**Background**

Forging shops and machine-tending cells still load heavy or awkward parts by hand from deep bins. We need a floor-standing six-axis industrial robot arm with a bin-picking gripper. In the first cell it picks forged lever blanks: 1.3 kg, 15 mm thick, with a 36 mm square opening by which they can be held.

**Goals**

- Payload 40 kg at the flange, tool included, at 2.55 m reach to the wrist centre. The load's centre may lie 200 mm ahead of the flange and 100 mm off its axis.
- Speeds of axes 1 to 6: 175, 175, 175, 250, 250 and 360°/s.
- Ranges: ±180°, −90 to +150°, −180 to +75°, ±400°, −125 to +120°, ±400°.
- The gripper reaches the floor of a bin 750 mm deep while the robot's flange stays above the rim.
- When it meets the heap, the tool yields at least 20 mm unharmed and tells the cell.
- The arm holds its pose when power fails. Each axis can be released at the robot to free a trapped person.

**Constraints**

- 1,200 a year.
- Factory cost at most €20,000 with the gripper, without the control cabinet.
- At most 500 kg with the gripper, for the installers' hoist.
- The base, with its sockets, stands within an 800 × 600 mm plinth.
- Tool flange to ISO 9409-1-80-6-M8.
- Arm sealed to IP67; scale, coolant and wash-down; 5 to 45 °C.
- The cabinet supplies 400 V three-phase motor power, 24 V and a serial line. The cell supplies compressed air.

The designer's answer:

**What the stretched arm asks of the shoulder**

The worst pose is the arm straight out with 40 kg, its centre 200 mm ahead of the flange. I estimate the wrist and forearm at 25 kg each, the elbow with its motors at 75 kg, and the lower arm with the upper reducer's carrier at 80 kg. About axis 2 that gives (40 × 2.71 + 25 × 2.38 + 25 × 1.7 + 75 × 1.13 + 80 × 0.63) × 9.81 = 3.4 kN m. About axis 3 the same sum gives 1.1 kN m. The load alone puts 40 × 9.81 × 0.35 = 137 N m on axes 4 and 5, and 39 N m on axis 6.

Every kilogram at the wrist therefore costs 23 N m at the shoulder, and this decides the layout.

**Where the motors go**

A parallel link could keep motor 3 down at the shoulder, but it passes dead centre within 180° and axis 3 needs 255°. So motor 3 lies across the elbow, and a one-sided lower arm of 1,095 mm carries the elbow on its flank.

Motors 5 and 6 could sit at the wrist. At 4.45 kg each, moving them out from the elbow would add 8.9 × 9.81 × 1.28 = 112 N m at axis 2, which then needs 3.5 kN m and exceeds its drive's rating. I put all three wrist motors in the elbow and run a 25 mm tube, with a 15 mm bar inside it, through the hollow forearm.

With a 175 mm shoulder offset and a 1,270 mm forearm set 175 mm above axis 3, reach is 175 + 1,095 + √(1,270² + 175²) = 2,552 mm.

**Six drives from three motor sizes**

Axes 1 to 3 use bought cycloidal reducers whose own bearings carry the arm.

- Axis 1: a 3 kW motor through 4:1 spur gears and 35:1. The stretched arm has about 780 kg m², so the 3,400 N m peak reaches 175°/s in 0.7 s.
- Axis 2: a 5 kW motor on 170:1, rated 3,460 N m, peak 7,000 N m.
- Axis 3: the motor of axis 1 on 153:1, rated 1,230 N m.
- Axes 4 to 6: three equal 1 kW motors on 62, 92.4 and 48.4:1, rated 180, 170 and 68 N m.

The fastest motor is that of axis 2: 175/6 × 170 = 4,960 rpm, against 5,000 allowed. Motor 6 also follows axes 4 and 5, and reaches 4,740 rpm when all three run flat out.

The train of axis 5 can carry axis 6's torque too: at most 170 + 68 = 238 N m, against 3.2 × 92.4 = 296 N m from its motor.

**Wrist gears at the cost aim**

Compact precision reducers in the wrist would have less play, but they are dear and heavy where weight hurts most. The cost aim decides for hobbed spur gears in the elbow and wrist, and bought lapped bevel sets. Flanks stay as hobbed, so each spur mesh needs 0.08 to 0.10 mm of play. The wrist motors shift 0.1 mm each way in their pilots to set the first meshes, and an eccentric bush sets the last mesh of axis 4. Pinions are case-hardened 16MnCr5. The four large spur wheels of axes 4 to 6 are 42CrMo4, induction-hardened on the teeth alone so that they stay round.

At axis 4's 280 N m peak, the 14-tooth idler pinion carries 280/8/0.0105 = 3.3 kN over 26 mm at module 1.5. Its tooth stress and wrist pinion 5's must still be worked out.

**Iron below, aluminium above**

At 1,200 a year, dies for large hollow bodies don't pay, so the main bodies are sand castings with cores, drafted walls and mostly 3 mm of stock on machined faces.

Base, frame and lower arm are ductile iron. The lower arm is about 210 × 111 mm at two thirds of its length, with 9 mm walls, and static bending there stays below 10 N/mm². Stiffness matters more: aluminium would bend 2.4 times as far. Both its reducer seats are milled in one clamping. Elbow, nose housing, forearm and wrist fork are A356, because their weight acts at 1.1 to 2.4 m. The spindle behind the forearm and the wrist's small tilt housing stay ductile iron.

Aluminium outgrows bearing steel by about 0.055 % over 50 K, so the tight bearing seats in elbow, nose housing and wrist fork are bored about 0.06 % under size.

Shafts are turned and ground, or sawn from ground stock. Brackets and the plates that close the base and the cable entry are laser-cut sheet, gaskets die-cut foam, and the gripper's blocks milled aluminium, none of which needs costly tooling.

**A full half turn each way, with a stop**

A fixed pin would meet its lug before 180°. The stop pin of axis 1 hangs on a pivot and swings 14° either way, which makes up for its own thickness and the lug's. In a crash it leans on a cheek of the frame and bends. The turning arm stores ½ × 780 × 3.05² = 3.6 kJ. The 34 mm pin takes about 4.2 kJ: a plastic moment of 34³/6 × 750 N/mm² = 4.9 kN m, through 50°. A motor still pushing adds 0.6 kJ for every 10° that the arm turns on, all the margin, so the pin must be sized for that too. Axes 2 and 3 run onto polyurethane dampers.

**Cables and hoses**

Two motor harnesses rise through a 62 mm bore in axis 1. One serves motors 1 and 2; the other runs on outside the lower arm in clamps, where it can be replaced. Half a turn over at least 200 mm of free length is 900° a metre; the thin resolver pairs bear 950. No motor cable passes axes 4 to 6. The tool's hoses and sensor leads follow outside.

In the base, a bulkhead keeps the boards apart from whatever runs down the cable bore. One board reads the resolvers and the other feeds the brakes, with six release buttons on the rear plate.

The buttons need 24 V, and if only the cabinet gave it, someone could stay trapped until the power returns. So each robot comes with a 24 V lead battery of 2 Ah in a box, which the installers hang at the cell's entrance, out of the arm's reach, and which someone carries to the base when it is needed. Its plug fits the power socket in place of the cabinet's and carries only the buttons' supply, so no motor can start meanwhile. The largest brake takes 1 A: even half charged, the battery holds it open for more than half an hour. The manual has it recharged and tried every six months. The model leaves it out.

**A tool that gives way**

The tool is 882 mm long. Its lower part slides on two hardened rods, held out by an air cylinder, and yields 22 mm. The piston rod's joint floats sideways, so the guide rods take side loads. A switch on the cylinder drops out within the first 2 mm. Two slim fingers enter the blank's opening and grip outward; a probe tells open, gripped and empty apart.

**Assembly and service**

Reducer 1 goes into the frame, and both are lowered over the cable tube onto the base. Shoulder drive and lower arm follow. The upper arm is built on a bench and hoisted on; the wrist is built separately and centred by a 148 mm spigot. Harnesses are drawn in with their plugs on, and potted and closed afterwards. Boards are reached through the base lid. Oil plugs serve the gear rooms, and zero marks on each axis allow recalibration.

**Check against the brief**

- Payload: to be tested. Full stretch needs 3.4 of axis 2's rated 3.46 kN m, a margin smaller than the doubt in my weights, so long holds go to the brake. Before release the weights must come from the model, and motor 2 must grow if they are over.
- Reach: met, 2,552 mm against 2,550.
- Load centre: met; axis 5 needs about 140 of 170 N m.
- Speeds: to be tested. The gearing gives them all, but lifting the stretched load at 175°/s takes 3.4 kN m × 3.05 rad/s = 10 kW from axis 2's 5 kW motor, so it can only be a short burst. At 4,960 rpm its own voltage takes 382 of the 400 V, so its torque there must be worked out, or a faster winding chosen.
- Ranges: met by the bare arm's joints, though floor or plinth can stop axis 2 earlier, as +150° puts axis 3 about 450 mm below the base. With the gripper's hoses fitted, axes 4 and 6 can't use ±400°: missed in this cell. Before production the buyer must say whether this cell needs them: if not, the controller limits both axes to the turn that the hoses bear in a trial; if so, air and signals need rotary feed-throughs, which add cost and weight at the wrist. The model doesn't have these yet.
- Bin depth: met, 860 mm with the tool pushed in, against 750.
- Yield: met along the tool's axis, 22 mm against 20, with a signal; a sideways knock finds no give, so the adapter needs a breakaway joint unless the buyer rules such knocks out.
- Holding: met. The tightest brake is axis 2's, 32 × 170 = 5.4 kN m against 3.4.
- Release: met by six buttons on the cabinet's 24 V, but open in a full power cut until the release battery is in the model. A released axis can drop, so it must be propped first.
- Mass: met, about 452 of 500 kg.
- Plinth: met, 693 × 512 mm over the sockets, on 800 × 600.
- Flange and supplies: met, with six M8 on an 80 mm circle, a 50 mm pilot, and no supply beyond those named.
- IP67, scale, coolant, wash-down and 5 to 45 °C: to be tested, once the motors' heat under the closed rear cover is worked out.
- Cost: not costed; it must be priced against €20,000 before release. Shared motors, hobbed wrist gears, sand castings and no encoders at the joints serve it.
- Volume: the processes suit 1,200 a year.

Weak spots remain. Play at axes 4 to 6 is estimated at 4 to 6 minutes of arc, and 4.4 minutes at axis 5 is 1.3 mm at the fingertips. The cable twist has little margin: unless it passes a twisting test, its free length must grow. A bent stop pin must be replaced. In a power cut, the release waits until someone has fetched the battery and plugged it in: the buyer must say whether that will do, or it must stay wired in. The tilt housing and its drive trunnion are drilled together and stay a pair.

design.py (build123d, millimetres) builds the pieces and their assembly, and ends with product, the parts list, where each made piece names the folder of its shop programs. Its other words: bodies: what moves as one, the first standing still; joins: how the copies of a body hold; joints: a tree, each at 0 in the pose drawn; couples: gears, screws, belts and cables; followers: pushed along until they touch; order: each copy with the way it comes from, and how far; show: about six seconds of the product at work; stands: false if it is held, hung or bolted down; mounted: what a wall, door or bench holds; pushed: stays until it is moved on; yearly: how many are made in a year; spec: the ratings, loads, sizes and flows of such a product; drives: what moves each axis; tools: tool points with their payload; harnesses: wires and cables with their ends, holds and runs, cut to length; tolerances: datums, sizes and fits that matter, by piece. Part 1 of 6:

FILE: design.py
"""Six-axis industrial robot arm, 40 kg at 2.55 m, with a bin-picking tool.

Each link has its own frame: X forward, Y to the robot's left, Z up, the origin on its joint.
Castings are built in their link's frame, round pieces along Z.
"""
import math
from bisect import bisect
from collections import namedtuple
from functools import cache
from itertools import accumulate

from build123d import *


# ---------------------------------------------------------------- axes
SHOULDER_X, SHOULDER_Z = 175, 495
LOWER_ARM = 1095
ELBOW_Z = 175
FOREARM = 1270
FLANGE_X = 135
POSE = (0, -2, -5, 6, 96, 0)
RANGES = ((-180, 180), (-90, 150), (-180, 75), (-400, 400), (-125, 120), (-400, 400))
SPEEDS = (175, 175, 175, 250, 250, 360)

# ---------------------------------------------------------------- shop sizes
STOCK = 3  # on cast faces that are machined
DRAFT = 1.5
LEAD_IN = 0.6  # chamfer on seats and shaft ends
SLIP = 0.03  # off a pilot or shaft that slides in
WIDE_SLIP = 0.1  # off a wide pilot in aluminium, and off an anodised one
PRESS = 0.06  # on a tube that is pressed in
CLINCH = 0.02  # on a stud that is pressed into sheet
K5 = 0.012  # on a shaft under a bearing
BONDED = 0.02  # off a ground journal whose bearing ring is set with oil-proof retaining compound
TIGHT, SHRUNK = 0.03, 0.02  # ground seats that carry their torque by their grip: pressed, and under a hub that goes on warm
SEATED = 0.02  # off the seat of a bearing's outer ring, in iron and steel
SEATED_IN_ALUMINIUM = 0.0006  # of the diameter: the seat stays tight in warm oil
SETTING = 1  # a setting shim, picked from a graded set
MARK = 4  # the zero marks: a gauge bridges the two of each axis
GASKET_SHEET, GASKET = 3, 2  # closed-cell foam: as cut, and squeezed down to its stop rings
GROOVE_WIDTH, GROOVE_DEPTH = 2.7, 1.6  # for an O-ring of 2, measured from the face that it seals on
STOP_RING = {5: 8, 6: 9}
PITCH = {3: 0.5, 4: 0.7, 5: 0.8, 6: 1, 8: 1.25, 10: 1.5, 12: 1.75, 16: 1.5}  # M16: the oil plugs' fine thread
CLEAR = {3: 3.4, 4: 4.5, 5: 5.5, 6: 6.6, 8: 9, 10: 11, 12: 13.5, 16: 18}
HEAD = {3: 5.5, 4: 7, 5: 8.5, 6: 10, 8: 13, 10: 16, 12: 18, 16: 24}  # ISO 4762
SOCKET = {3: 2.5, 4: 3, 5: 4, 6: 5, 8: 6, 10: 8, 12: 10, 16: 14}
COUNTERBORE = {4: 8, 5: 10, 6: 11, 8: 15, 10: 18, 12: 20, 16: 34}

# ---------------------------------------------------------------- gearing
Stage = namedtuple("Stage", "module pinion wheel play shift pressure", defaults=[0, 20])  # play: the backlash of the mesh as it is set, half of it off each gear
# Spur flanks stay as hobbed, so their play leaves room for 0.11 to 0.14 of run-out after hardening
STAGE_1 = Stage(1.5, 33, 132, 0.1)
STAGE_4A, STAGE_5A, STAGE_6A = Stage(1, 16, 124, 0.1, 0.3), Stage(1, 13, 154, 0.1, 0.4), Stage(1.25, 27, 99, 0.1)  # set by shifting the motors
STAGE_4B = Stage(1.5, 14, 112, 0.08, 0.3)  # set by turning the idler's eccentric bush
STAGE_5B, STAGE_6B = Stage(1.25, 25, 39, 0.09), Stage(1.25, 20, 44, 0.09)  # at fixed centres, by the wrist's spigot; side gear 5 passes pinion 6 free
STAGE_BEVEL, STAGE_MITRE = Stage(2, 16, 80, 0.03), Stage(3, 20, 24, 0.03, pressure=25)  # lapped pairs, set by a shim behind each gear
CYCLOID_RATIOS = (35, 170, 153)


def warm_seat(d):
    return d - round(SEATED_IN_ALUMINIUM * d, 2)


def centres(stage):
    return stage.module * (stage.pinion + stage.wheel) / 2


def polar(radius, angle, about=(0, 0)):
    return about[0] + radius * math.cos(math.radians(angle)), about[1] + radius * math.sin(math.radians(angle))


def ring(count, circle, start=0, about=(0, 0)):
    return [polar(circle / 2, start + 360 * k / count, about) for k in range(count)]


def corners(du, dv, about=(0, 0)):
    return [(about[0] + a * du, about[1] + b * dv) for a, b in ((1, 1), (-1, 1), (-1, -1), (1, -1))]


def oblong(u0, u1, v0, v1, r=0):
    return [(u0, v0, r), (u1, v0, r), (u1, v1, r), (u0, v1, r)]


def swung(points, angle, about=(0, 0)):
    """An outline turned about its origin, which is then moved to about."""
    return [(*polar(math.hypot(p[0], p[1]), angle + math.degrees(math.atan2(p[1], p[0])), about), *p[2:]) for p in points]


def both_sides(points):
    """An outline from its half, mirrored in v."""
    return [*points, *[(p[0], -p[1], *p[2:]) for p in points[::-1] if p[1]]]


# ---------------------------------------------------------------- sketches and bodies
# An outline is a list of corners (u, v) or (u, v, radius). Across X, (u, v) is (y, z); across Y, (x, z); across Z, (x, y).
WAYS = {"+X": (1, 0, 0), "-X": (-1, 0, 0), "+Y": (0, 1, 0), "-Y": (0, -1, 0), "+Z": (0, 0, 1), "-Z": (0, 0, -1)}
NEXT = {"X": "+Y", "Y": "+Z", "Z": "+X"}


def spot(axis, uv, level):
    return Vector({"X": (level, uv[0], uv[1]), "Y": (uv[0], level, uv[1]), "Z": (uv[0], uv[1], level)}[axis[-1]])


def sign(side):
    return -1 if side[0] == "-" else 1


def seat(side, uv=(0, 0), level=0, turn=0):
    """The place of a round piece whose Z looks to that side."""
    return Plane(spot(side, uv, level), WAYS[NEXT[side[-1]]], WAYS[side]).location * Rot(0, 0, turn)


def rounded_corners(points):
    """For each corner its one point, or the start, middle and end of its arc."""
    out = []
    for before, here, after in zip(points[-1:] + points[:-1], points, points[1:] + points[:1]):
        p, r = Vector(*here[:2]), here[2] if len(here) > 2 else 0
        a, b = (Vector(*before[:2]) - p).normalized(), (Vector(*after[:2]) - p).normalized()
        half = math.radians(a.get_angle(b)) / 2
        arc = [p + a * (r / math.tan(half)), p + (a + b).normalized() * (r / math.sin(half) - r), p + b * (r / math.tan(half))] if r else [p]
        out.append([(q.X, q.Y) for q in arc])
    return out


def outline(points, axis="Z", level=0):
    arcs, edges = [[spot(axis, q, level) for q in arc] for arc in rounded_corners(list(points))], []
    for arc, following in zip(arcs, arcs[1:] + arcs[:1]):
        if len(arc) == 3:
            edges.append(Edge.make_three_point_arc(*arc))
        if (following[0] - arc[-1]).length > 1e-5:
            edges.append(Edge.make_line(arc[-1], following[0]))
    return Wire(edges)


def sketch(points, axis="Z", level=0):
    return Face(outline(points, axis, level))


def inset(points, by, least=1):
    """The outline moved inward."""
    points, out = list(points), []
    hand = math.copysign(1, sum(a[0] * b[1] - a[1] * b[0] for a, b in zip(points, points[1:] + points[:1])))
    for before, here, after in zip(points[-1:] + points[:-1], points, points[1:] + points[:1]):
        p, r = Vector(*here[:2]), here[2] if len(here) > 2 else 0
        a, b = (p - Vector(*before[:2])).normalized(), (Vector(*after[:2]) - p).normalized()
        p += Vector(-a.Y - b.Y, a.X + b.X) * (hand * by / (1 + a.dot(b)))
        out.append((p.X, p.Y, r and max(r - by * hand * math.copysign(1, a.cross(b).Z), least)))
    return out


def slab(points, axis, start, end):
    return Solid.extrude(sketch(points, axis, start), spot(axis, (0, 0), end - start))


def blended(axis, sections, ruled=True):
    """A loft through (level, outline) sections."""
    return Solid.make_loft([outline(points, axis, level) for level, points in sections], ruled)


def drafted(points, axis, parting, *ends, edge=0, angle=DRAFT):
    """The outline at the parting, tapering to one end or two, whose edges are rounded."""
    solid = blended(axis, [(h, inset(points, abs(h - parting) * math.tan(math.radians(angle)))) for h in sorted((parting, *ends))])
    along = spot(axis, (0, 0), 1)
    rims = [e for e in solid.edges() for h in ends if all(abs((e @ t).dot(along) - h) < 1e-4 for t in (0, 1))]
    return solid.fillet(edge, rims) if edge else solid


def spun(points, axis="Z", uv=(0, 0)):
    """The outline (radius, level) revolved about a line along the axis."""
    return seat("+" + axis[-1], uv) * Solid.revolve(sketch(points, "Y"), 360, Axis.Z)


def rod(d, axis, uv, start, end, d_end=None):
    return spun([(0, start), (d / 2, start), ((d_end or d) / 2, end), (0, end)], axis, uv)


def boss(d, axis, uv, start, end, edge=2):
    """A round cast pad, d across at its end."""
    return spun([(0, start), (d / 2 + abs(end - start) * math.tan(math.radians(2 * DRAFT)), start), (d / 2, end, edge), (0, end)], axis, uv)


def steps(start, *runs, bore=False, edge=LEAD_IN):
    """The line (radius, z) of a shaft or bore from its (diameter, end) runs, with a chamfer on each edge that stands out."""
    way, line = -1 if bore else 1, []
    for k, (d, end) in enumerate(runs):
        before, after = (way * (d - runs[j][0]) / 2 if 0 <= j < len(runs) else edge for j in (k - 1, k + 1))
        a, b = (min(max(rise, 0), edge) * bool(d) for rise in (before, after))
        line += [(d / 2 - way * a, start), (d / 2, start + a), (d / 2, end - b), (d / 2 - way * b, end)]
        start = end
    return [p for p, q in zip(line, [None] + line) if q is None or math.dist(p, q) > 1e-6]


Turned = namedtuple("Turned", "outside inside", defaults=[None])


def half_section(piece):
    inside = piece.inside or [(0, piece.outside[0][1]), (0, piece.outside[-1][1])]
    while len(inside) > 2 and inside[0][0] == inside[1][0] == inside[2][0] == 0:
        inside = [inside[0], *inside[2:]]
    return sketch([*piece.outside, *inside[::-1]], "Y")


# ---------------------------------------------------------------- machined features
# side: where the tool comes from. A hole starts at level; a bore or pocket has its floor there and clears height above it.
Drilled = namedtuple("Drilled", "side uv level d depth kind through", defaults=["drill", False])  # drill, tap, ream, flat, bored; paired: reamed to its bottom with its mate screwed on
Bore = namedtuple("Bore", "side uv level d height core mouth", defaults=[0, 0])  # core: open already; mouth: a seat, chamfered that far above its floor
Pocket = namedtuple("Pocket", "side points level height open", defaults=[False])  # open: a face that the cutter may run over
Bolts = namedtuple("Bolts", "side spots level size length grip")  # level: the tapped face; grip: from there to under the heads


def drill_depth(hole):
    """How deep the drill's full diameter goes."""
    return hole.depth + (1 if hole.through else {"tap": 2.5 * PITCH.get(hole.d, 0), "ream": 1.5, "paired": 1.5}.get(hole.kind, 0))


def drill_size(hole):
    return round((hole.d - {"tap": PITCH.get(hole.d, 0), "ream": 0.2, "bored": 0.5}.get(hole.kind, 0)) * 20) / 20


def cutter(cut):
    """The room that a feature takes away."""
    if isinstance(cut, Pocket):
        return slab(cut.points, cut.side, cut.level, cut.level + sign(cut.side) * cut.height)
    r = cut.d / 2
    if isinstance(cut, Bore):
        line = [(0, 0), (r, 0), *([(r, cut.mouth - LEAD_IN), (r + LEAD_IN + 0.2, cut.mouth + 0.2), (0, cut.mouth + 0.2)] if cut.mouth else [(r, cut.height), (0, cut.height)])]
    elif cut.through or cut.kind in ("flat", "bored"):
        line = [(0, -cut.depth - cut.through), (r, -cut.depth - cut.through), (r, 1), (0, 1)]
    else:
        core, deep = drill_size(cut) / 2, drill_depth(cut)
        line = [(0, -deep - core * math.tan(math.radians(20))), *([(core, -deep), (core, -cut.depth)] if core < r else []), (r, -cut.depth), (r, 1), (0, 1)]
    return seat(cut.side, cut.uv, cut.level) * spun(line)


def machine(cuts):
    """Cuts the features from the part that is being built: faces and bores, then holes."""
    for cut in cuts:
        if not isinstance(cut, Drilled):
            add(cutter(cut), mode=Mode.SUBTRACT)
    for kinds in (("flat",), ("bored",), ("drill",), ("tap", "ream", "paired")):
        if holes := [cutter(c) for c in cuts if isinstance(c, Drilled) and c.kind in kinds]:
            add(holes, mode=Mode.SUBTRACT)


def tapped(bolts, through=0):
    return [Drilled(bolts.side, p, bolts.level, bolts.size, through or bolts.length - bolts.grip + 2 * PITCH[bolts.size], "tap", bool(through)) for p in bolts.spots]


def opposite(side):
    return "+-"[side[0] == "+"] + side[1]


def head_level(bolts):
    return bolts.level + sign(bolts.side) * bolts.grip


def cleared(bolts, sunk=0, from_joint=False):
    """Clearance holes, drilled from the heads' side or from the joint face, with counterbores so deep."""
    side, level = (opposite(bolts.side), bolts.level) if from_joint else (bolts.side, head_level(bolts))
    return [*[Drilled(bolts.side, p, head_level(bolts) + sign(bolts.side) * sunk, COUNTERBORE[bolts.size], sunk, "flat") for p in bolts.spots if sunk],
            *[Drilled(side, p, level, CLEAR[bolts.size], bolts.grip, through=True) for p in bolts.spots]]


def along_z(bolts):
    """The same screws, seen in a round piece that is built along Z."""
    return bolts._replace(side=bolts.side[0] + "Z")


def cross_hole(d, z, across):
    """For the pin that secures a tight hub; it takes up what the holes of hub and shaft differ."""
    return Drilled("+X", (0, z), across / 2, d, across, through=True)


def slot(side, uv, level, angle, length, width, depth):
    return Pocket(side, swung(oblong(-length / 2, length / 2, -width / 2, width / 2, width / 2), angle, uv), level - sign(side) * depth, depth + 1)


HUB_KEY, HUB_KEY_SEAT, HUB_KEYWAY = 5, 3, 2.3  # DIN 6885 A 5 x 5: the depths in shaft and hub


def key_seat(d, z, length):
    return slot("+X", (0, z), d / 2, 90, length, HUB_KEY, HUB_KEY_SEAT)


def keyway(d, start, end):
    return Pocket("+Z", oblong(0, d / 2 + HUB_KEYWAY, -HUB_KEY / 2, HUB_KEY / 2), start, end - start)


def zero_notch(side, uv, level, angle, length):
    return slot(side, uv, level, angle, length, MARK, 3)


def zero_hole(side, uv, level):
    return Drilled(side, uv, level, MARK, 2.5)


Port = namedtuple("Port", "side uv level wall")  # an oil plug's seat, M16 x 1.5


def port_cuts(ports, proud=8):
    return [c for p in ports for c in (Drilled(p.side, p.uv, p.level + sign(p.side) * proud, 24, proud, "flat"), Drilled(p.side, p.uv, p.level, 16, p.wall, "tap", True))]


# ---------------------------------------------------------------- teeth
Teeth = namedtuple("Teeth", "module count shift thinned start end")


def pinion_teeth(stage, start, end):
    return Teeth(stage.module, stage.pinion, stage.shift, stage.play / 2, start, end)


def wheel_teeth(stage, start, end):
    return Teeth(stage.module, stage.wheel, -stage.shift, stage.play / 2, start, end)


def tip(teeth):
    return teeth.module * (teeth.count + 2 + 2 * teeth.shift)


def half_tooth(module, count, shift, thinned, radius, degrees=20):
    """Half of the angle that an involute tooth takes at that radius."""
    pressure, pitch = math.radians(degrees), module * count / 2
    here = math.acos(min(pitch * math.cos(pressure) / radius, 1))
    thick = module * (math.pi / 2 + 2 * shift * math.tan(pressure)) - thinned
    return math.degrees(thick / (2 * pitch) + math.tan(pressure) - pressure - math.tan(here) + here)


def tooth_gaps(teeth):
    """The sketch of all that the hob takes from a blank."""
    top = tip(teeth) / 2 + 0.05
    root = tip(teeth) / 2 - 2.25 * teeth.module
    foot = max(root, teeth.module * teeth.count / 2 * math.cos(math.radians(20)))
    edges, step = [], 360 / teeth.count
    point = lambda r, k, way: Vector(*polar(r, k * step + way * half_tooth(*teeth[:4], r)), teeth.start)
    for k in range(teeth.count):
        for way in (-1, 1):
            edges.append(Edge.make_three_point_arc(*[point(r, k, way) for r in (foot, 0.55 * foot + 0.45 * top, top)]))
            if foot > root:
                edges.append(Edge.make_line(point(root, k, way), point(foot, k, way)))
        edges += [Edge.make_line(point(top, k, -1), point(top, k, 1)), Edge.make_line(point(root, k, 1), point(root, k + 1, -1))]
    return Face(Wire.make_circle(top + 1, Plane.XY.offset(teeth.start)), [Wire(edges)])


def hob(teeth):
    extrude(tooth_gaps(teeth), teeth.end - teeth.start, dir=(0, 0, 1), mode=Mode.SUBTRACT)


def bevel_point(module, count, mate, rise, share=1):
    """(radius, z) from the apex: rise above the pitch cone at the heel, scaled toward the apex by share."""
    cone = math.atan2(count, mate)
    return share * (module * count / 2 + rise * math.cos(cone)), share * (module * mate / 2 - rise * math.sin(cone))


def bevel_gaps(module, count, mate, play, pressure, toe):
    """The gaps of a straight bevel gear with its apex at the origin."""
    virtual = count / math.cos(math.atan2(count, mate))
    pitch, flank = module * virtual / 2, []
    for rise in (-1.25, -0.5, 0, 0.55, 1.15):
        r = pitch + rise * module
        along, across = polar(r, 180 / virtual - half_tooth(module, virtual, 0, play / 2, r, pressure))
        flank.append((along - pitch, across))
    ends = [Wire.make_polygon([(bevel_point(module, count, mate, h, s)[0], s * w, bevel_point(module, count, mate, h, s)[1]) for h, w in both_sides(flank)]) for s in (toe - 0.03, 1.03)]
    gap = Solid.make_loft(ends, True)
    return [Rot(0, 0, 360 * (k + 0.5) / count) * gap for k in range(count)]


# ---------------------------------------------------------------- sculpted bodies
def rib_line(x, y0, y1, z0, z1, n, mid, slope, side):
    """The outline across X at x: y0 to y1 wide at height mid, z0 to z1 high. n: 2 an ellipse, 3 full, 6 nearly square; (above, below) if they differ. Both halves lean in from mid by slope, the draft."""
    y, half, edges = (y0 + y1) / 2, (y1 - y0) / 2, []
    for high, power in zip((z1 - mid, z0 - mid), n if isinstance(n, tuple) else (n, n)):
        if abs(high) < 1e-6:
            edges.append(Edge.make_line((x, y1, mid), (x, y0, mid)))
            continue
        lean = min(slope * abs(high), 0.6 * half)
        turns = [k * math.pi / 400 for k in range(401)]
        rise = [abs(math.sin(t)) ** (2 / power) if 0 < k < 400 else 0 for k, t in enumerate(turns)]
        fine = [Vector(x, y + (half - lean * r) * math.copysign(abs(math.cos(t)) ** (2 / power), math.cos(t)), mid + high * r) for t, r in zip(turns, rise)]
        run = [0, *accumulate((b - a).length for a, b in zip(fine, fine[1:]))]
        spots = [(bisect(run, s := run[-1] * k / 12) - 1, s) for k in range(1, 12)]
        points = [fine[0], *(fine[i] + (fine[i + 1] - fine[i]) * ((s - run[i]) / (run[i + 1] - run[i])) for i, s in spots), fine[-1]]
        ways = [Vector(0, -lean, way * high).normalized() * (run[-1] / 12) for way in (1, -1)]
        edges.append(Edge.make_spline(points, ways, parameters=list(range(13)), scale=False))
    return Wire([edges[side < 0], Edge.make_line((x, y0, mid), (x, y1, mid))] if side else edges)


def rounded(s, depth, how):
    """Rows that close the end s over depth: a "dome", a barrel about "y" or "z" (which narrows at its tip, for draft), or "flat" with an edge of that radius."""
    x, y0, y1, z0, z1, n, mid = s
    y, out = (y0 + y1) / 2, []
    for f in (0.12, 0.2, 0.3, 0.4, 0.5, 0.6, 0.7, 0.8, 0.87, 0.93, 0.97, 0.99, 1):
        fy, fz = {"dome": (f, f), "y": (1, f), "z": (f, 1 - (1 - f) ** 4 * 1.3), "flat": (1, 1)}[how]
        edge = abs(depth) * (1 - f) * (how == "flat")
        out.append((x + depth * (1 - math.sqrt(1 - f * f)), y + (y0 - y) * fy + edge, y + (y1 - y) * fy - edge, mid + (z0 - mid) * fz + edge, mid + (z1 - mid) * fz - edge, n, mid))
    return out


def even(rows):
    """Rows at even steps, on curves that pass through the given ones and never overshoot them: a loft through uneven sections bulges."""
    flat = [(*r[:5], *(r[5] if isinstance(r[5], tuple) else (r[5], r[5])), r[6]) for r in rows]
    steps = [math.hypot(b[0] - a[0], max(abs(v - u) for u, v in zip(a[1:5], b[1:5]))) for a, b in zip(flat, flat[1:])]
    rates = [[(v - u) / h for u, v in zip(a, b)] for a, b, h in zip(flat, flat[1:], steps)]
    slopes = [rates[0], *([2 * p * q / (p + q) if p * q > 0 else 0 for p, q in zip(a, b)] for a, b in zip(rates, rates[1:])), rates[-1]]
    out, count = [], min(max(round(sum(steps) / 15), 20), 40)
    for i in range(count):
        s, k = i * sum(steps) / (count - 1), 0
        while k < len(steps) - 1 and s > steps[k]:
            s, k = s - steps[k], k + 1
        t, h = s / steps[k], steps[k]
        r = [(1 + 2 * t) * (1 - t) ** 2 * a + t * (1 - t) ** 2 * h * p + t * t * (3 - 2 * t) * b + t * t * (t - 1) * h * q for a, b, p, q in zip(flat[k], flat[k + 1], slopes[k], slopes[k + 1])]
        out.append((*r[:5], (r[5], r[6]), r[7]))
    return out


def laid(rows, wall, start, end, past):
    rows = [(*r[:5], r[5] if len(r) > 5 else 2.5, r[6] if len(r) > 6 else (r[3] + r[4]) / 2) for r in rows]
    if wall:
        slope = lambda k, i: (rows[min(k + 1, len(rows) - 1)][i] - rows[max(k - 1, 0)][i]) / (rows[min(k + 1, len(rows) - 1)][0] - rows[max(k - 1, 0)][0])
        rows = [(r[0], *(r[i] + wall * math.hypot(1, slope(k, i)) * (1 if i % 2 else -1) for i in range(1, 5)), *r[5:]) for k, r in enumerate(rows)]
    for way, how in ((1, start), (-1, end)):
        first, rest = (rows[0], rows[1:]) if way > 0 else (rows[-1], rows[-2::-1])
        first = (first[0] + way * (wall if how else -past * bool(wall)), *first[1:])
        rows = ((rounded(first, way * max(how[0] - wall, 1), how[1]) if how else [first]) + rest)[::way]
    return even(rows)


def body(rows, wall=0.0, start=None, end=None, side=0, past=1.0, draft=1.5, at=Plane.XY):
    """A smooth solid along X through rows (x, y0, y1, z0, z1, n, mid); n and mid may be left off; mid = z0 (a flat bottom) is for solid bodies with square or dome ends only.
    start, end: (depth, "dome", "y", "z" or "flat") closes that end inside the first or last x, round or with an edge radius, and the next row lies further in than depth; None cuts it square and leaves it open.
    With wall: the room inside, which runs past an open end. side: 1 or -1 gives only what lies above or below mid; a room then reaches 1 past it, so that a half shell is the one less the other. at: where X, Y and Z lie."""
    rows = [(*r[:6], r[6] - side * bool(wall)) for r in laid(rows, wall, start, end, past)]
    near = [(rows[max(k - 1, 0)], rows[min(k + 1, len(rows) - 1)]) for k in range(len(rows))]
    steep = [min(math.hypot(1, max(abs(b[1] - a[1]), abs(b[2] - a[2])) / (b[0] - a[0])), 4) for a, b in near]
    return Solid.make_loft([at * rib_line(*r, math.tan(math.radians(draft)) * s, side) for r, s in zip(rows, steep)])


# ---------------------------------------------------------------- bought drives: the sizes that the castings take
Motor = namedtuple("Motor", "square length flange pilot holes screw screw_length shaft socket")
BIG_MOTOR = Motor(162, 246, 18, 110, 64, 10, 30, 32, 18)
MID_MOTOR = Motor(130, 205, 13, 95, 51, 8, 25, 30, 18)
SMALL_MOTOR = Motor(90, 176, 11, 50, 35, 6, 20, 25, 18)
MOTOR_SHIFT = 0.1  # each way in its pilot bore, for a wrist motor's mesh
MOTOR_PILOT, MOTOR_SHAFT, MOTOR_PIN, MOTOR_SOCKET = 8, 20, 14, 26  # lengths from the flange; the socket's depth

# Levels are measured from the carrier's output face toward the motor
Reducer = namedtuple("Reducer", "flange body carrier length body_from flange_from flange_to body_to case_circle case_screw carrier_circle carrier_screw hollow")
REDUCER_1 = Reducer(320, 274, 236, 100, 14, 38, 64, 90, 298, 10, 190, 12, 122)
REDUCER_2 = Reducer(295, 250, 222, 125, 14, 55, 79, 105, 273, 10, 180, 12, 32)
REDUCER_3 = Reducer(238, 200, 176, 96, 8, 20, 40, 78, 220, 8, 140, 10, 32)
OUTPUT_1, OUTPUT_2, OUTPUT_3 = 140, -105, -138  # the output faces: z of axis 1, y of axes 2 and 3
SHOULDER = (SHOULDER_X, SHOULDER_Z)
ARM_TOP = (0, LOWER_ARM)


def motor_bolts(motor, side, uv, level):
    return Bolts(side, corners(motor.holes, motor.holes, uv), level, motor.screw, motor.screw_length, motor.flange)


def case_bolts(reducer, side, uv, output):
    return Bolts(side, ring(16, reducer.case_circle, 11.25, uv), output + reducer.flange_to, reducer.case_screw, {10: 40, 8: 35}[reducer.case_screw], reducer.flange_to - reducer.flange_from)


def carrier_bolts(reducer, side, uv, output):
    return Bolts(side, ring(12, reducer.carrier_circle, 15, uv), output, reducer.carrier_screw, {12: 40, 10: 35}[reducer.carrier_screw], 19)


BUNDLE, SMALL_BUNDLE, HOSES = 13.5, 12, 18  # the harness to the elbow, that to motors 1 and 2, and the tool's hoses
GLAND_HOLE = 32.3
CLAMP_HOLES, CLAMP_WIDTH, CLAMP_LENGTH, CLAMP_BORE, CLAMP_TIER, CLAMP_FOOT = 36, 50, 20, 17, 27, 8


def clamp_bolts(side, uv, level, across, length=16):
    """The two screws of a cable clamp; across: the angle of the line between them."""
    return Bolts(side, ring(2, CLAMP_HOLES, across, uv), level, 5, length, CLAMP_FOOT)


# ---------------------------------------------------------------- base
BASE_RIM = 7  # the bottom plate's upper face
BASE_DRUM = [(0, BASE_RIM - STOCK), (215, BASE_RIM - STOCK), (213, 90, 8), (194, 122, 8), (132, 130, 4), (130, OUTPUT_1 + 7), (0, OUTPUT_1 + 7)]
DRUM_ROOF, CABLE_WAY, CABLE_WAY_TOP = 118, 62, 292
BASE_ROOM = [(0, -STOCK), (196, -STOCK), (196, 20, 3), (205, 30, 6), (203, 86, 6), (187, 110, 8), (112, DRUM_ROOF, 8), (29, DRUM_ROOF), (28, 160), (0, 160)]
BOX_REAR, BOX_TOP = -360, 143
BOX = [(-110, 180, 12), (BOX_REAR - 5.5, 172, 14), (BOX_REAR - 5.5, -172, 14), (-110, -180, 12)]
BOX_ROOM = [(-130, 163, 14), (BOX_REAR + 16, 157, 14), (BOX_REAR + 16, -157, 14), (-130, -163, 14)]
BULKHEAD_X, BULKHEAD = -112, 12  # keeps what runs down the cable tube away from the boards
TRANSIT_Z = 37
TRANSIT_WINDOW = oblong(-48, 48, TRANSIT_Z - 18, TRANSIT_Z + 18, 14)
LID_WINDOW = oblong(-340, -266, -148, 148, 12)
REAR_WINDOW = oblong(-138, 138, 42, 118, 12)
FOOT_TOP = 44
FRONT_FOOT = both_sides([(190, 66, 6), (284, 62, 10), (300, 40, 10)])
REAR_FOOT = [(8, 190, 6), (-8, 256, 14), (-122, 256, 14), (-146, 150, 6)]
FLOOR_BOLTS = Bolts("+Z", [(268, 21), (268, -21), (-45, 234), (-84, 232), (-45, -234), (-84, -232)], 0, 16, 60, FOOT_TOP - 2)
GUIDE_SLEEVES = FLOOR_BOLTS.spots[2::2]  # the six screws and two guide sleeves belong to the foundation
ZERO_1_Y = -50.5
FOOT_PADS = [oblong(238, 292, -42, 42, 8), oblong(-110, -20, 220, 251, 8), oblong(-110, -20, -251, -220, 8)]
DECK_RIBS = [a for a in range(-135, 136, 15) if abs(a) > 20]
STOP_RADIUS = 206  # of the pin of axis 1
STOP_LUG = [(BOX_TOP, 34, 34), (156, 32, 16), (184, 31, 9)]  # level, half length, half thickness: its flanks lean as the pin does
BOTTOM_PLATE = both_sides([(208, 56, 200), (152, 152, 200), (56, 208, 200), (-56, 208, 120), (-124, 177, 10), (BOX_REAR, 171, 10)])
BOTTOM_BOLTS = Bolts("-Z", both_sides([polar(201, 22), polar(201, 62), polar(201, 100), (BULKHEAD_X, 72), (-200, 169), (-352, 120)]), BASE_RIM + GASKET, 5, 12, 3 + GASKET)
LID_BOLTS = Bolts("+Z", both_sides([(-255, 158), (-351, 158), (-255, 55), (-351, 55)]), BOX_TOP, 5, 12, 3 + GASKET)
PANEL_BOLTS = Bolts("-X", [(y, z) for y in (-146, 0, 146) for z in (33, 127)], BOX_REAR, 5, 12, 3 + GASKET)
EARTH_LUG, EARTH_WASHER = 1, 0.6
EARTH_BOLT = Bolts("+Z", [(-303, 139)], 108, 5, 12, EARTH_LUG + EARTH_WASHER)  # under the lid
CARRIER_1_BOLTS = carrier_bolts(REDUCER_1, "-Z", (0, 0), OUTPUT_1)
BASE_CUTS = [
    *[Pocket("-Z", inset(pad, -3), 0, STOCK + 1, True) for pad in FOOT_PADS],
    Bore("-Z", (0, 0), BOTTOM_BOLTS.level, 436, 13, 380), Pocket("-Z", oblong(-380, -100, -186, 186, 12), BOTTOM_BOLTS.level, 13),
    *tapped(BOTTOM_BOLTS), *cleared(CARRIER_1_BOLTS, 5, True), *[Bore("-Z", p, 8, 24, 8, 0, 8) for p in GUIDE_SLEEVES], Pocket("-Z", oblong(280, 316, -11, 11, 8.5), 13, 14),
    *[Pocket("-Z", swung(oblong(-6, 26, -9, 9, 8.5), s * 36, (293, s * 53)), 11, 12) for s in (1, -1)], Drilled("+Z", (282, 48), FOOT_TOP, 5, 8),  # pry notches, and a hole for the calibration gauge
    Bore("+Z", (0, 0), OUTPUT_1 + 4, 280, 10, 54), Bore("+Z", (0, 0), OUTPUT_1, REDUCER_1.carrier, 4, 54, 4),
    Bore("+Z", (0, 0), OUTPUT_1 - 12, 78, 12, 54, 12), Bore("+Z", (0, 0), DRUM_ROOF - 1, CABLE_WAY + 1, 11, 54), zero_notch("+Z", (210, ZERO_1_Y), 156, 0, 82),
    *cleared(FLOOR_BOLTS, 6),
    *[Drilled("+Z", polar(178, a), 138, 11, 12, "flat") for a in DECK_RIBS if a % 30 == 0],  # seats for extra stops
    Pocket("+Z", oblong(-380, -243, -190, 190, 11), BOX_TOP, STOCK + 1), *tapped(LID_BOLTS), Drilled("+Z", EARTH_BOLT.spots[0], EARTH_BOLT.level + 2, 14, 2, "flat"), *tapped(EARTH_BOLT),
    Pocket("-X", oblong(-176, 176, 2, 148), BOX_REAR, 7, True), Pocket("-X", REAR_WINDOW, BOX_REAR + 19, 19), *tapped(PANEL_BOLTS),
    *[Pocket("-X", oblong(s * 166, s * 190, 118, 136, 8.5), BOX_REAR + 45, 51) for s in (1, -1)]]


def mirrored(points):
    return [(p[0], -p[1], *p[2:]) for p in points]


def gusset(angle, across, inner, outer, top):
    """A rib from a foot up to the drum, 16 thick at the foot and 10 at the top."""
    low = swung(oblong(inner, outer, across - 8, across + 8, 4), angle)
    return blended("Z", [(FOOT_TOP - 6, low), (top, swung(oblong(inner + 3, inner + 16, across - 5, across + 5, 3), angle))])


@cache
def base_skin():
    rim = BASE_RIM - STOCK
    with BuildPart() as skin:
        add(spun(BASE_DRUM))
        add(drafted(BOX, "Z", rim, BOX_TOP + STOCK))
        add([drafted(foot, "Z", rim, FOOT_TOP, edge=3, angle=3) for foot in (FRONT_FOOT, REAR_FOOT, mirrored(REAR_FOOT))])
        add([drafted(pad, "Z", rim, -STOCK, angle=10) for pad in FOOT_PADS])
        add([gusset(0, 51, 180, 284, 119), gusset(90, 19, 180, 248, 118), gusset(-90, -19, 180, 248, 118), gusset(90, 111, 158, 248, 118), gusset(-90, -111, 158, 248, 118)])
        add(blended("Z", [(FOOT_TOP - 6, oblong(170, 284, -60, -41, 5)), (156, oblong(174, 246, -57, -44, 4))]))  # post for the calibration mark
        add([Rot(0, 0, a) * blended("X", [(126, [(-10, 122), (10, 122), (8, 149, 2), (-8, 149, 2)]), (196, [(-13, 112), (13, 112), (12, 117, 2), (-12, 117, 2)])]) for a in DECK_RIBS])
        add(blended("Z", [(z, [(*p, 5) for p in corners(du, dv, (-STOP_RADIUS - 2, 0))]) for z, du, dv in STOP_LUG]))
    return skin.part


@cache
def base_room():
    with BuildPart() as room:
        add(spun(BASE_ROOM))
        add([Rot(0, 0, a) * slab([(122, 125), (210, 125), (210, 34)], "Y", -5, 5) for a in (0, 45, -45, 90, -90)], mode=Mode.SUBTRACT)
        add(drafted(BOX_ROOM, "Z", -STOCK, BOX_TOP - 16, edge=6, angle=1))
        bulkhead = drafted(oblong(BULKHEAD_X - BULKHEAD / 2, BULKHEAD_X + BULKHEAD / 2, -200, 200), "Z", BASE_RIM - STOCK, BOX_TOP, angle=-1.1)
        add(bulkhead - slab(TRANSIT_WINDOW, "X", BULKHEAD_X - BULKHEAD, BULKHEAD_X + BULKHEAD), mode=Mode.SUBTRACT)
        add(drafted(swung(oblong(-11, 11, -11, 36, 10), 0, EARTH_BOLT.spots[0]), "Z", EARTH_BOLT.level - 20, EARTH_BOLT.level + 1, angle=1), mode=Mode.SUBTRACT)
        add(drafted(LID_WINDOW, "Z", BOX_TOP - 24, BOX_TOP + 15))
    return room.part


@cache
def make_base():
    with BuildPart() as base:
        add(base_skin())
        add(base_room(), mode=Mode.SUBTRACT)
        machine(BASE_CUTS)
    return base.part


# ---------------------------------------------------------------- turning frame
SKIRT_EDGE, DECK = OUTPUT_1 + REDUCER_1.flange_from, 292
SKIRT = [(0, SKIRT_EDGE - STOCK), (169, SKIRT_EDGE - STOCK), (169, 206, 20), (166, 214, 20), (164, 282, 30), (0, 297)]
SKIRT_ROOM = [(0, 150), (156, 150), (156, 200, 3), (134, 201, 3), (134, 236, 4), (154, 241, 4), (153, 271, 16), (0, 277)]
RING_FACE = -62
RING = [(0, RING_FACE - STOCK), (181, RING_FACE - STOCK), (183, 0), (182, 24, 12), (158, 25, 3), (153, 18, 3), (147, 18, 3), (139, 44, 10), (0, 46)]
RING_ROOM = [(0, -100), (143, -100), (144, -30, 3), (122, -29, 3), (121, 28, 10), (51, 30, 3), (50, 85), (0, 85)]
NECK = [(62, 270, 8), (120, 214, 20), (176, 214, 20), (254, 258, 20), (350, 440, 20), (50, 440, 8), (74, 340, 40)]
NECK_ROOM = [(90, 250, 8), (148, 246, 8), (148, 338, 8), (90, 358, 8)]
CHIN = [(110, 218, 16), (177, 215.5, 20), (252.5, 258.5, 20), (290, 345, 14), (175, 318, 150), (84, 344, 14)]  # round the stop pin
CHIN_FLARE = [(0, -50), (300, -50), (300, 62), (262, 62, 60), (176, 34, 20), (160, 22), (0, 22)]  # it runs from the ring into the skirt
RIM_BAND = [polar(r, a, SHOULDER) + (k,) for r, a, k in ((160, 0, 4), (188, 0, 4), (206, 24, 172), (206, 72, 172), (188, 96, 4), (160, 96, 4), (175, 72, 144), (175, 24, 144))]
HANDLE = [(90, 650, 6), (-24, 646, 26), (-28, 560, 20), (-4, 470, 6), (60, 470, 6)]
HANDLE_EYE = [(44, 628, 5), (-6, 626, 10), (-8, 568, 5)]
HANDLE_BOSS, ZERO_2_RADIUS = (-8, 552), 197
DAMPER_2_RADIUS, DAMPER_2_ANGLE, DAMPER_3_RADIUS, DAMPER_3_ANGLE = 212, 22, 172, 24
DAMPER_WIDTH, DAMPER_HEIGHT = 44, 34
MOTOR_1_ANGLE, MOTOR_1_FACE, MOTOR_2_FACE = 160, 302, 56
MOTOR_1_AT = polar(centres(STAGE_1), MOTOR_1_ANGLE)
MOTOR_1_BOLTS = motor_bolts(MID_MOTOR, "+Z", MOTOR_1_AT, MOTOR_1_FACE)
MOTOR_2_BOLTS = motor_bolts(BIG_MOTOR, "+Y", SHOULDER, MOTOR_2_FACE)
CASE_1_BOLTS = case_bolts(REDUCER_1, "-Z", (0, 0), OUTPUT_1)
CASE_2_BOLTS = case_bolts(REDUCER_2, "-Y", SHOULDER, OUTPUT_2)
# In a crash the pin lies on a cheek of its slot and bends through 50 degrees before it clears the lug: that takes 4.2 kJ, and it is then replaced
STOP_PIVOT_Z, STOP_PIN_D, STOP_PIN_END = 298, 34, 159
STOP_SLEEVE_D, STOP_SLOT, STOP_CHEEK, STOP_SWING = 16, 36, 34, 14  # the pin swings on a sleeve that its screw clamps
STOP_BOLT = Bolts("+X", [(0, STOP_PIVOT_Z)], STOP_RADIUS - STOP_SLOT // 2, 12, 80, 60)
FRAME_BRACKET_BOLTS = Bolts("-Y", [(-22, 246), (22, 246)], -176, 8, 16, 4)
FRAME_CLAMP = ("+Z", (-14, 128), DECK)
FRAME_PORTS = [Port("+Y", (SHOULDER_X, SHOULDER_Z + 108), 44, 16), Port("+Y", (SHOULDER_X, SHOULDER_Z - 108), 44, 16), Port("+Y", (0, 254), 170, 18)]  # the oil of axis 1 is sucked out
FILLER_1 = Port("+Z", (60, 68), DECK - 5, 15)  # axis 1 is filled and vented here; the oil stands 23 below the seat, over the gears' teeth
SKIRT_HOLE = Drilled("+Y", (35, 193), 168, 14, 14, through=True)
FRAME_CUTS = [
    Bore("-Z", (0, 0), SKIRT_EDGE, 346, STOCK + 1, 300), Bore("-Z", (0, 0), CASE_1_BOLTS.level, REDUCER_1.flange + 1, 26, 262),
    Bore("-Z", (0, 0), OUTPUT_1 + REDUCER_1.body_to + 9, REDUCER_1.body, 35, 262, 35), *tapped(CASE_1_BOLTS),
    Bore("-Z", (0, 0), 278, 104, 4), Bore("-Z", (0, 0), 288, 90, 10, 0, 10), Bore("-Z", (0, 0), 300, 74, 12),
    Pocket("+Z", oblong(MOTOR_1_AT[0] - 82, MOTOR_1_AT[0] + 70, MOTOR_1_AT[1] - 76, MOTOR_1_AT[1] + 76, 11), MOTOR_1_FACE, 8),
    Bore("+Z", MOTOR_1_AT, MOTOR_1_FACE - 10, MID_MOTOR.pilot, 10, 0, 10), Bore("+Z", MOTOR_1_AT, 260.5, 56, 32), *tapped(MOTOR_1_BOLTS),
    Pocket("+Z", oblong(-45, 22, 112, 150, 11), DECK, 8), *tapped(clamp_bolts(*FRAME_CLAMP, 0)),
    Bore("-Y", SHOULDER, RING_FACE - STOCK - 1, 368, 22, 340), Bore("-Y", SHOULDER, RING_FACE, 368, STOCK + 1, 280), Bore("-Y", SHOULDER, CASE_2_BOLTS.level, REDUCER_2.flange + 2, 36, 238),
    Bore("-Y", SHOULDER, OUTPUT_2 + REDUCER_2.body_to + 2, REDUCER_2.body, 28, 238, 28), *tapped(CASE_2_BOLTS),
    Pocket("-Y", oblong(-42, 42, 228, 264), FRAME_BRACKET_BOLTS.level, STOCK + 1, True), *tapped(FRAME_BRACKET_BOLTS),
    Bore("+Y", SHOULDER, MOTOR_2_FACE, 236, STOCK + 1, 96), Bore("+Y", SHOULDER, 27, BIG_MOTOR.pilot, 29, 96, 29), *tapped(MOTOR_2_BOLTS),
    *port_cuts([*FRAME_PORTS, FILLER_1]), Drilled("+Y", HANDLE_BOSS, 34, 8, 14, "tap"), SKIRT_HOLE,
    *[Pocket("+Y", swung(oblong(166, 204, -11, 11, 10.5), a, SHOULDER), 12, 20) for a in (-4, 76)],
    zero_notch("-Z", (157, ZERO_1_Y), SKIRT_EDGE, 0, 22), zero_notch("+Z", (SHOULDER_X, -20), SHOULDER_Z + ZERO_2_RADIUS - 1, 90, 82),
    *[Pocket("-Z", oblong(STOP_BOLT.level, STOP_BOLT.level + STOP_SLOT, -half, half, 11), STOP_PIVOT_Z + top, height) for half, top, height in ((STOP_CHEEK, -22, 60), (24, 22, 44))],
    slot("+X", STOP_BOLT.spots[0], head_level(STOP_BOLT) + 38, 90, 36, 21, 38), *cleared(STOP_BOLT._replace(level=STOP_BOLT.level + STOP_SLOT, grip=STOP_BOLT.grip - STOP_SLOT)), *tapped(STOP_BOLT)]


@cache
def frame_skin():
    x, y = MOTOR_1_AT
    with BuildPart() as skin:
        add(spun(SKIRT))
        add(spun(RING, "Y", SHOULDER))
        add(drafted(NECK, "Y", 0, -58, 17, edge=5, angle=2))
        add(drafted(CHIN, "Y", 0, -40, 60, edge=9, angle=2) & spun(CHIN_FLARE, "Y", SHOULDER))
        add(drafted(RIM_BAND, "Y", 0, -24, 30, edge=2))
        add(drafted(swung(oblong(170, ZERO_2_RADIUS, -26, 26, 7), 90, SHOULDER), "Y", 0, -56, 16, edge=4))  # calibration pad
        add(drafted(HANDLE, "Y", 0, -11, 11, edge=4, angle=4) - blended("Y", [(-12, inset(HANDLE_EYE, -2)), (0, HANDLE_EYE), (12, inset(HANDLE_EYE, -2))]))
        add(boss(22, "Y", HANDLE_BOSS, 0, 34))
        add(drafted(swung(oblong(172, 228, -26, 0, 6), 90 - RANGES[1][1] - DAMPER_2_ANGLE - 7, SHOULDER), "Y", 0, -86, 8, edge=2))  # stop lugs
        add(drafted(swung(oblong(172, 226, 0, 26, 6), 90 - RANGES[1][0] + DAMPER_2_ANGLE + 7, SHOULDER), "Y", 0, -86, 8, edge=2))
        add(drafted([(*p, 22) for p in corners(87, 87, SHOULDER)], "Y", 36, MOTOR_2_FACE + STOCK, angle=6))
        add(drafted([(x - 70, 308, 4), (x - 70, 276, 8), (-150, 236, 8), (x + 68, 262, 4), (x + 68, 308, 4)], "Y", 0, y - 68, y + 68))  # pad of motor 1
        add(drafted(oblong(-60, 16, 260, DECK + 7, 6), "Y", 0, 142, -8))  # pad of the cable clamp
        add(drafted(oblong(-40, 40, 230, 262, 8), "Y", -150, FRAME_BRACKET_BOLTS.level - STOCK, angle=4))
        add([boss(30, "Y", p.uv, p.level - 22, p.level + STOCK) for p in FRAME_PORTS])
    return skin.part


@cache
def frame_room():
    return Compound([spun(SKIRT_ROOM) + drafted(NECK_ROOM, "Y", -18, -44, 6, edge=5), spun(RING_ROOM, "Y", SHOULDER)])


@cache
def make_frame():
    with BuildPart() as frame:
        add(frame_skin())
        add(frame_room(), mode=Mode.SUBTRACT)
        machine(FRAME_CUTS)
    return frame.part


# ---------------------------------------------------------------- lower arm
ARM_PARTING, ARM_WALL = -172, 9
# along the arm, rear and front edge, outer and inner face, fullness
ARM_ROWS = [(-134, -134, 134, -218, -108, 4), (20, -134, 134, -224, -100, 4), (230, -126, 134, -231, -92, 4), (490, -110, 124, -233, -102, 3.8),
            (750, -98, 112, -231, -120, 3.8), (900, -100, 106, -229, -131, 4), (1075, -112, 112, -226, -141, 4.5), (1207, -112, 112, -222, -143, 4.5)]
ARM_ENDS = dict(start=(134, "z"), end=(112, "z"), at=Plane((0, 0, 0), (0, 0, 1), (0, 1, 0)))
CORE_HOLES = [((-20, 132), 56, -1), ((0, LOWER_ARM - 24), 46, -1), ((12, 560), 60, 1)]  # place, size, side
CARRIER_2_BOLTS = carrier_bolts(REDUCER_2, "-Y", (0, 0), OUTPUT_2)
CARRIER_3_BOLTS = carrier_bolts(REDUCER_3, "-Y", ARM_TOP, OUTPUT_3)
# centre of the joint, angle, radius and level of each damper's seat
DAMPERS = [*[((0, 0), 90 + s * DAMPER_2_ANGLE, DAMPER_2_RADIUS, -102, s) for s in (1, -1)], *[(ARM_TOP, -90 + s * DAMPER_3_ANGLE, DAMPER_3_RADIUS, -140, s) for s in (1, -1)]]
DAMPER_BOLTS = [Bolts("+Y", [polar(r + d, a, c) for d in (-11, 11)], level, 6, 20, 10) for c, a, r, level, _ in DAMPERS]
BUFFER_BOLT = Bolts("+X", [(ARM_PARTING + 4, 322)], 136, 8, 20, 10)
ARM_CLAMPS = [("-Y", (x, z), -235) for x, z in ((10, 186), (10, 515), (0, 975))]
ARM_DRUM = 141  # radius round reducer 2
SEAT_RELIEF = 96  # the middle of the upper seat is cast 8 below its face
# in line with the core holes: the arm is held at both ends while both seats are milled
FIXTURE_HOLES = [Drilled("+Y", p, level, 9, depth, through=True) for spots, level, depth in (
    ([(-36, 145), (-23, 151), (-9, 150)], -72, 44), (corners(10, 10, CORE_HOLES[1][0]), OUTPUT_3 - 8, 16)) for p in spots]
ARM_CUTS = [
    Bore("+Y", (0, 0), RING_FACE - 3, 284, STOCK + 1, 250), Bore("+Y", (0, 0), OUTPUT_2 + 5, 258, 36), Bore("+Y", (0, 0), OUTPUT_2, REDUCER_2.carrier, 5, 0, 5),
    Bore("+Y", ARM_TOP, OUTPUT_3 + 4, 226, STOCK + 1, SEAT_RELIEF), Bore("+Y", ARM_TOP, OUTPUT_3, REDUCER_3.carrier, 4, SEAT_RELIEF, 4), *FIXTURE_HOLES,
    *[Pocket("+Y", swung(oblong(r - 25, r + 25, -s * DAMPER_WIDTH / 2, s * 56, 7), a, c), level, 36) for c, a, r, level, s in DAMPERS],
    *[c for b in DAMPER_BOLTS for c in tapped(b)],
    *cleared(CARRIER_2_BOLTS, 106, True), *cleared(CARRIER_3_BOLTS, 71, True),
    zero_notch("+Y", (0, ZERO_2_RADIUS + 20), -72, 90, 50), zero_notch("+Y", (0, LOWER_ARM - 152), -114, 90, 36),
    *[c for side, (x, z), level in ARM_CLAMPS for c in (Pocket(side, oblong(x - 32, x + 32, z - 17, z + 17), level, STOCK + 1, True), *tapped(clamp_bolts(side, (x, z), level, 0)))],
    Pocket("+Y", oblong(BUFFER_BOLT.level, BUFFER_BOLT.level + 24, 278, 366, 11), ARM_PARTING - 26, 60), *tapped(BUFFER_BOLT, 16)]


def arm_loft(wall=0):
    return body([(*row, ARM_PARTING) for row in ARM_ROWS], wall, **ARM_ENDS)


@cache
def lower_arm_skin():
    y, z = BUFFER_BOLT.spots[0]
    with BuildPart() as skin:
        add(arm_loft())
        add(spun([(0, -208), (120, -208, 26), (140, -192, 26), (ARM_DRUM, ARM_PARTING), (138, RING_FACE), (126, RING_FACE), (124, OUTPUT_2 + 8, 4), (0, OUTPUT_2 + 8)], "Y"))  # drum round reducer 2
        add(spun([(0, -212), (98, -212, 22), (115, -194, 22), (116, ARM_PARTING), (115, -146, 8), (108, OUTPUT_3 + 7), (0, OUTPUT_3 + 7)], "Y", ARM_TOP))
        add(boss(SEAT_RELIEF, "Y", ARM_TOP, OUTPUT_3 + 8, OUTPUT_3 - 8), mode=Mode.SUBTRACT)
        add(drafted([(-48, 132, 8), (48, 132, 8), (106, 222, 16), (46, 282, 30), (-46, 282, 30), (-106, 222, 16)], "Y", -150, -72, edge=4, angle=3))  # webs behind the dampers
        add(blended("Y", [(-128, [(-116, 236, 6), (122, 236, 6), (92, 450, 60), (-86, 450, 60)]), (-74, [(-76, 239, 3), (76, 239, 3), (41, 274, 30), (-41, 274, 30)])]))  # the arm swells to this web
        add(drafted(oblong(104, 134.5, 112, 160, 8), "Y", ARM_PARTING + 12, -118, edge=3, angle=3))  # pad on the front edge
        add(drafted([(-90, 902, 4), (-36, 858, 60), (36, 858, 60), (94, 902, 4), (86, 912, 4), (32, 872, 46), (-32, 872, 46), (-82, 912, 4)], "Y", -160, -119, edge=2))  # rib under the upper dampers
        add(drafted([(-36, 992, 8), (-90, 922, 14), (-36, 868, 30), (36, 868, 30), (90, 922, 14), (36, 992, 8)], "Y", -165, -134, angle=3))
        add(drafted([(-40, 956, 8), (-78, 914, 10), (-32, 876, 26), (32, 876, 26), (78, 914, 10), (40, 956, 8)], "Y", -140, -114, edge=4, angle=5))
        add([drafted(oblong(x - 30, x + 30, z - 15, z + 15, 6), "Y", -222, level - STOCK, angle=6) for _, (x, z), level in ARM_CLAMPS])
        add(drafted(oblong(112, BUFFER_BOLT.level + 4, z - 32, z + 32, 5), "Y", ARM_PARTING, y - 28, y + 28, edge=2))
    return skin.part


def arm_core_prints():
    return [drafted([(*p, 0.46 * d) for p in corners(d / 2, d * (0.75 if way > 0 else 0.54), uv)], "Y", ARM_PARTING + 20 * way, ARM_PARTING + 96 * way) for uv, d, way in CORE_HOLES]


@cache
def lower_arm_room():
    with BuildPart() as room:
        add(arm_loft(ARM_WALL))
        add([boss(232, "Y", (0, 0), -80, OUTPUT_2 - 22, 6), boss(178, "Y", ARM_TOP, -125, OUTPUT_3 - 22, 6)], mode=Mode.SUBTRACT)
        add([boss(78, "Y", polar(r, a + 3 * s, c), level + 30, level - 22, 8) for c, a, r, level, s in DAMPERS], mode=Mode.SUBTRACT)
        add([drafted(oblong(x - 29, x + 29, z - 14, z + 14, 10), "Y", -230, -217, angle=15) for _, (x, z), _ in ARM_CLAMPS], mode=Mode.SUBTRACT)
        add(arm_core_prints())
    return room.part


@cache
def make_lower_arm():
    with BuildPart() as arm:
        add(lower_arm_skin())
        add(lower_arm_room(), mode=Mode.SUBTRACT)
        machine(ARM_CUTS)
    return arm.part

# ---------------------------------------------------------------- elbow housing, nose housing and rear cover
SEAM, MOTOR_WALL, GEAR_WALL, GEAR_JOINT, NOSE_END = 68, 88, 104, 168, 340
AXIS_4 = (0, ELBOW_Z)
HUB_RADIUS, HUB_FACE, MOTOR_3_FACE = 128, -112, -10
BAND = [(-102, 96, 8), (-102, 256, 40), (-62, 322, 40), (10, 333, 200), (150, 326, 90), (214, 298, 16), (214, -100, 14), (194, -118, 14), (-50, -118, 8), (-50, 96, 8)]
GEAR_BOX = [(-101, 100, 22), (-101, 255, 40), (-61, 320, 40), (10, 331, 200), (148, 322, 90), (206, 296, 18), (206, 152, 24), (28, 58, 40), (-50, 60, 40)]
MOTOR_ROOM = [(-90, 142, 8), (-90, 252, 30), (-56, 311, 30), (10, 322, 190), (148, 315, 80), (202, 291, 8), (202, -95, 8), (190, -106, 8), (-10, -106, 8), (-10, 142, 8)]
CABLE_ROOM = [(-8, -96, 14), (176, -90, 14), (188, 128, 10), (30, 48, 30), (-8, 48, 14)]
IDLER_ANGLE, MOTOR_4_ANGLE, MOTOR_5_ANGLE, MOTOR_6_ANGLE = 12, 65, 95, -22
IDLER_AT = polar(centres(STAGE_4B), IDLER_ANGLE, AXIS_4)
WRIST_MOTORS_AT = [polar(centres(STAGE_4A), MOTOR_4_ANGLE, IDLER_AT), polar(centres(STAGE_5A), MOTOR_5_ANGLE, AXIS_4), polar(centres(STAGE_6A), MOTOR_6_ANGLE, AXIS_4)]
WRIST_MOTOR_BOLTS = [motor_bolts(SMALL_MOTOR, "-X", p, MOTOR_WALL) for p in WRIST_MOTORS_AT]
NOSE_BOLTS = Bolts("+X", [(190, 164), (108, 117), (44, 84), (188, 286), (22, 315), (-55, 301), (-86, 246)], GEAR_JOINT, 8, 40, 24)
ELBOW_BRACKET_BOLTS = Bolts("+X", [(-85, 109), (-16, 69)], GEAR_JOINT, 8, 40, 28)
NOSE_SPOTS = NOSE_BOLTS.spots + ELBOW_BRACKET_BOLTS.spots
NOSE_DOWELS, DOWEL_SLIP, DOWEL_SLOT = [(-50, 78), (90, 311)], 8.05, 10
IDLER_FLOAT = 0.4
COVER_BOLTS = Bolts("-X", [(202, 276), (203, 168), (203, 82), (202, -84), (70, 319), (-90, 240), (100, -107)], SEAM, 6, 30, 18)
ENTRY_FACE, ENTRY_AT = 142, (26, -14)
ENTRY_PLATE = oblong(-14, 140, -54, 26, 8)
ENTRY_BOLTS = Bolts("+X", [(y, z) for y in (-6, 63, 132) for z in (-46, 18)], ENTRY_FACE, 5, 12, 3 + GASKET)
ENTRY_WINDOW = oblong(2, 124, -38, 10, 11)
CASE_3_BOLTS = case_bolts(REDUCER_3, "-Y", (0, 0), OUTPUT_3)
MOTOR_FLANGE_BOLTS = Bolts("-Y", ring(8, 184, 22.5), -30, 5, 10, 4)
ELBOW_PORTS = [Port("+Y", (128, 262), 215, 24), Port("+Y", (128, 198), 215, 24), Port("+X", (-50, -24), 134, 42)]
ELBOW_CUTS = [
    Bore("-Y", (0, 0), HUB_FACE, 298, 22, 186), Bore("-Y", (0, 0), CASE_3_BOLTS.level, REDUCER_3.flange + 1, 14, 186),
    Bore("-Y", (0, 0), MOTOR_FLANGE_BOLTS.level, REDUCER_3.body, 68, 158, 68), Bore("-Y", (0, 0), -9, 170, 21, 158, 21),
    *tapped(CASE_3_BOLTS), *tapped(MOTOR_FLANGE_BOLTS), zero_notch("-Y", (0, 4 - HUB_RADIUS), HUB_FACE, 90, 22),
    Pocket("-Y", swung(oblong(138, 204, -DAMPER_WIDTH / 2 - 1, 10, 11), -90 - RANGES[2][0] - DAMPER_3_ANGLE), -105, 23),  # the stop's face
    Pocket("+X", inset(GEAR_BOX, -4), GEAR_JOINT, STOCK + 1, True), *tapped(NOSE_BOLTS._replace(spots=NOSE_SPOTS)),
    *[Drilled("+X", p, GEAR_JOINT, 8, 10, "ream") for p in NOSE_DOWELS],
    *[c for p, d, deep in ((AXIS_4, warm_seat(32), 9), (IDLER_AT, 32, 9 + IDLER_FLOAT)) for c in (
        Bore("+X", p, GEAR_WALL, 46, STOCK + 1), Bore("+X", p, GEAR_WALL - deep, d, deep, 0, deep), Bore("+X", p, GEAR_WALL - 10.5, 27, 2))],
    Pocket("+X", inset(ENTRY_PLATE, -7), ENTRY_FACE, STOCK + 1), Pocket("+X", ENTRY_WINDOW, 122, 20), *tapped(ENTRY_BOLTS),
    *[c for p in WRIST_MOTORS_AT for c in (Pocket("-X", [(*q, 11) for q in corners(48, 48, p)], MOTOR_WALL, STOCK + 1), Bore("-X", p, GEAR_WALL + 4, SMALL_MOTOR.pilot + 2 * MOTOR_SHIFT, 20, 0, 20))],
    *[c for b in WRIST_MOTOR_BOLTS for c in tapped(b)], *tapped(COVER_BOLTS), *port_cuts(ELBOW_PORTS[2:]),
    Pocket("+X", oblong(215, 239, 168, 292, 11), 108, 40), *port_cuts(ELBOW_PORTS[:2])[1::2]]


def hub_outline(grow=0):
    r = HUB_RADIUS + grow
    return [(SEAM, r + 2), (-r, r - 3, r - 3), (-r, 3 - r, r - 3), (SEAM, -r - 2), (r + 10, -62, 110), (r + 10, 62, 110)]
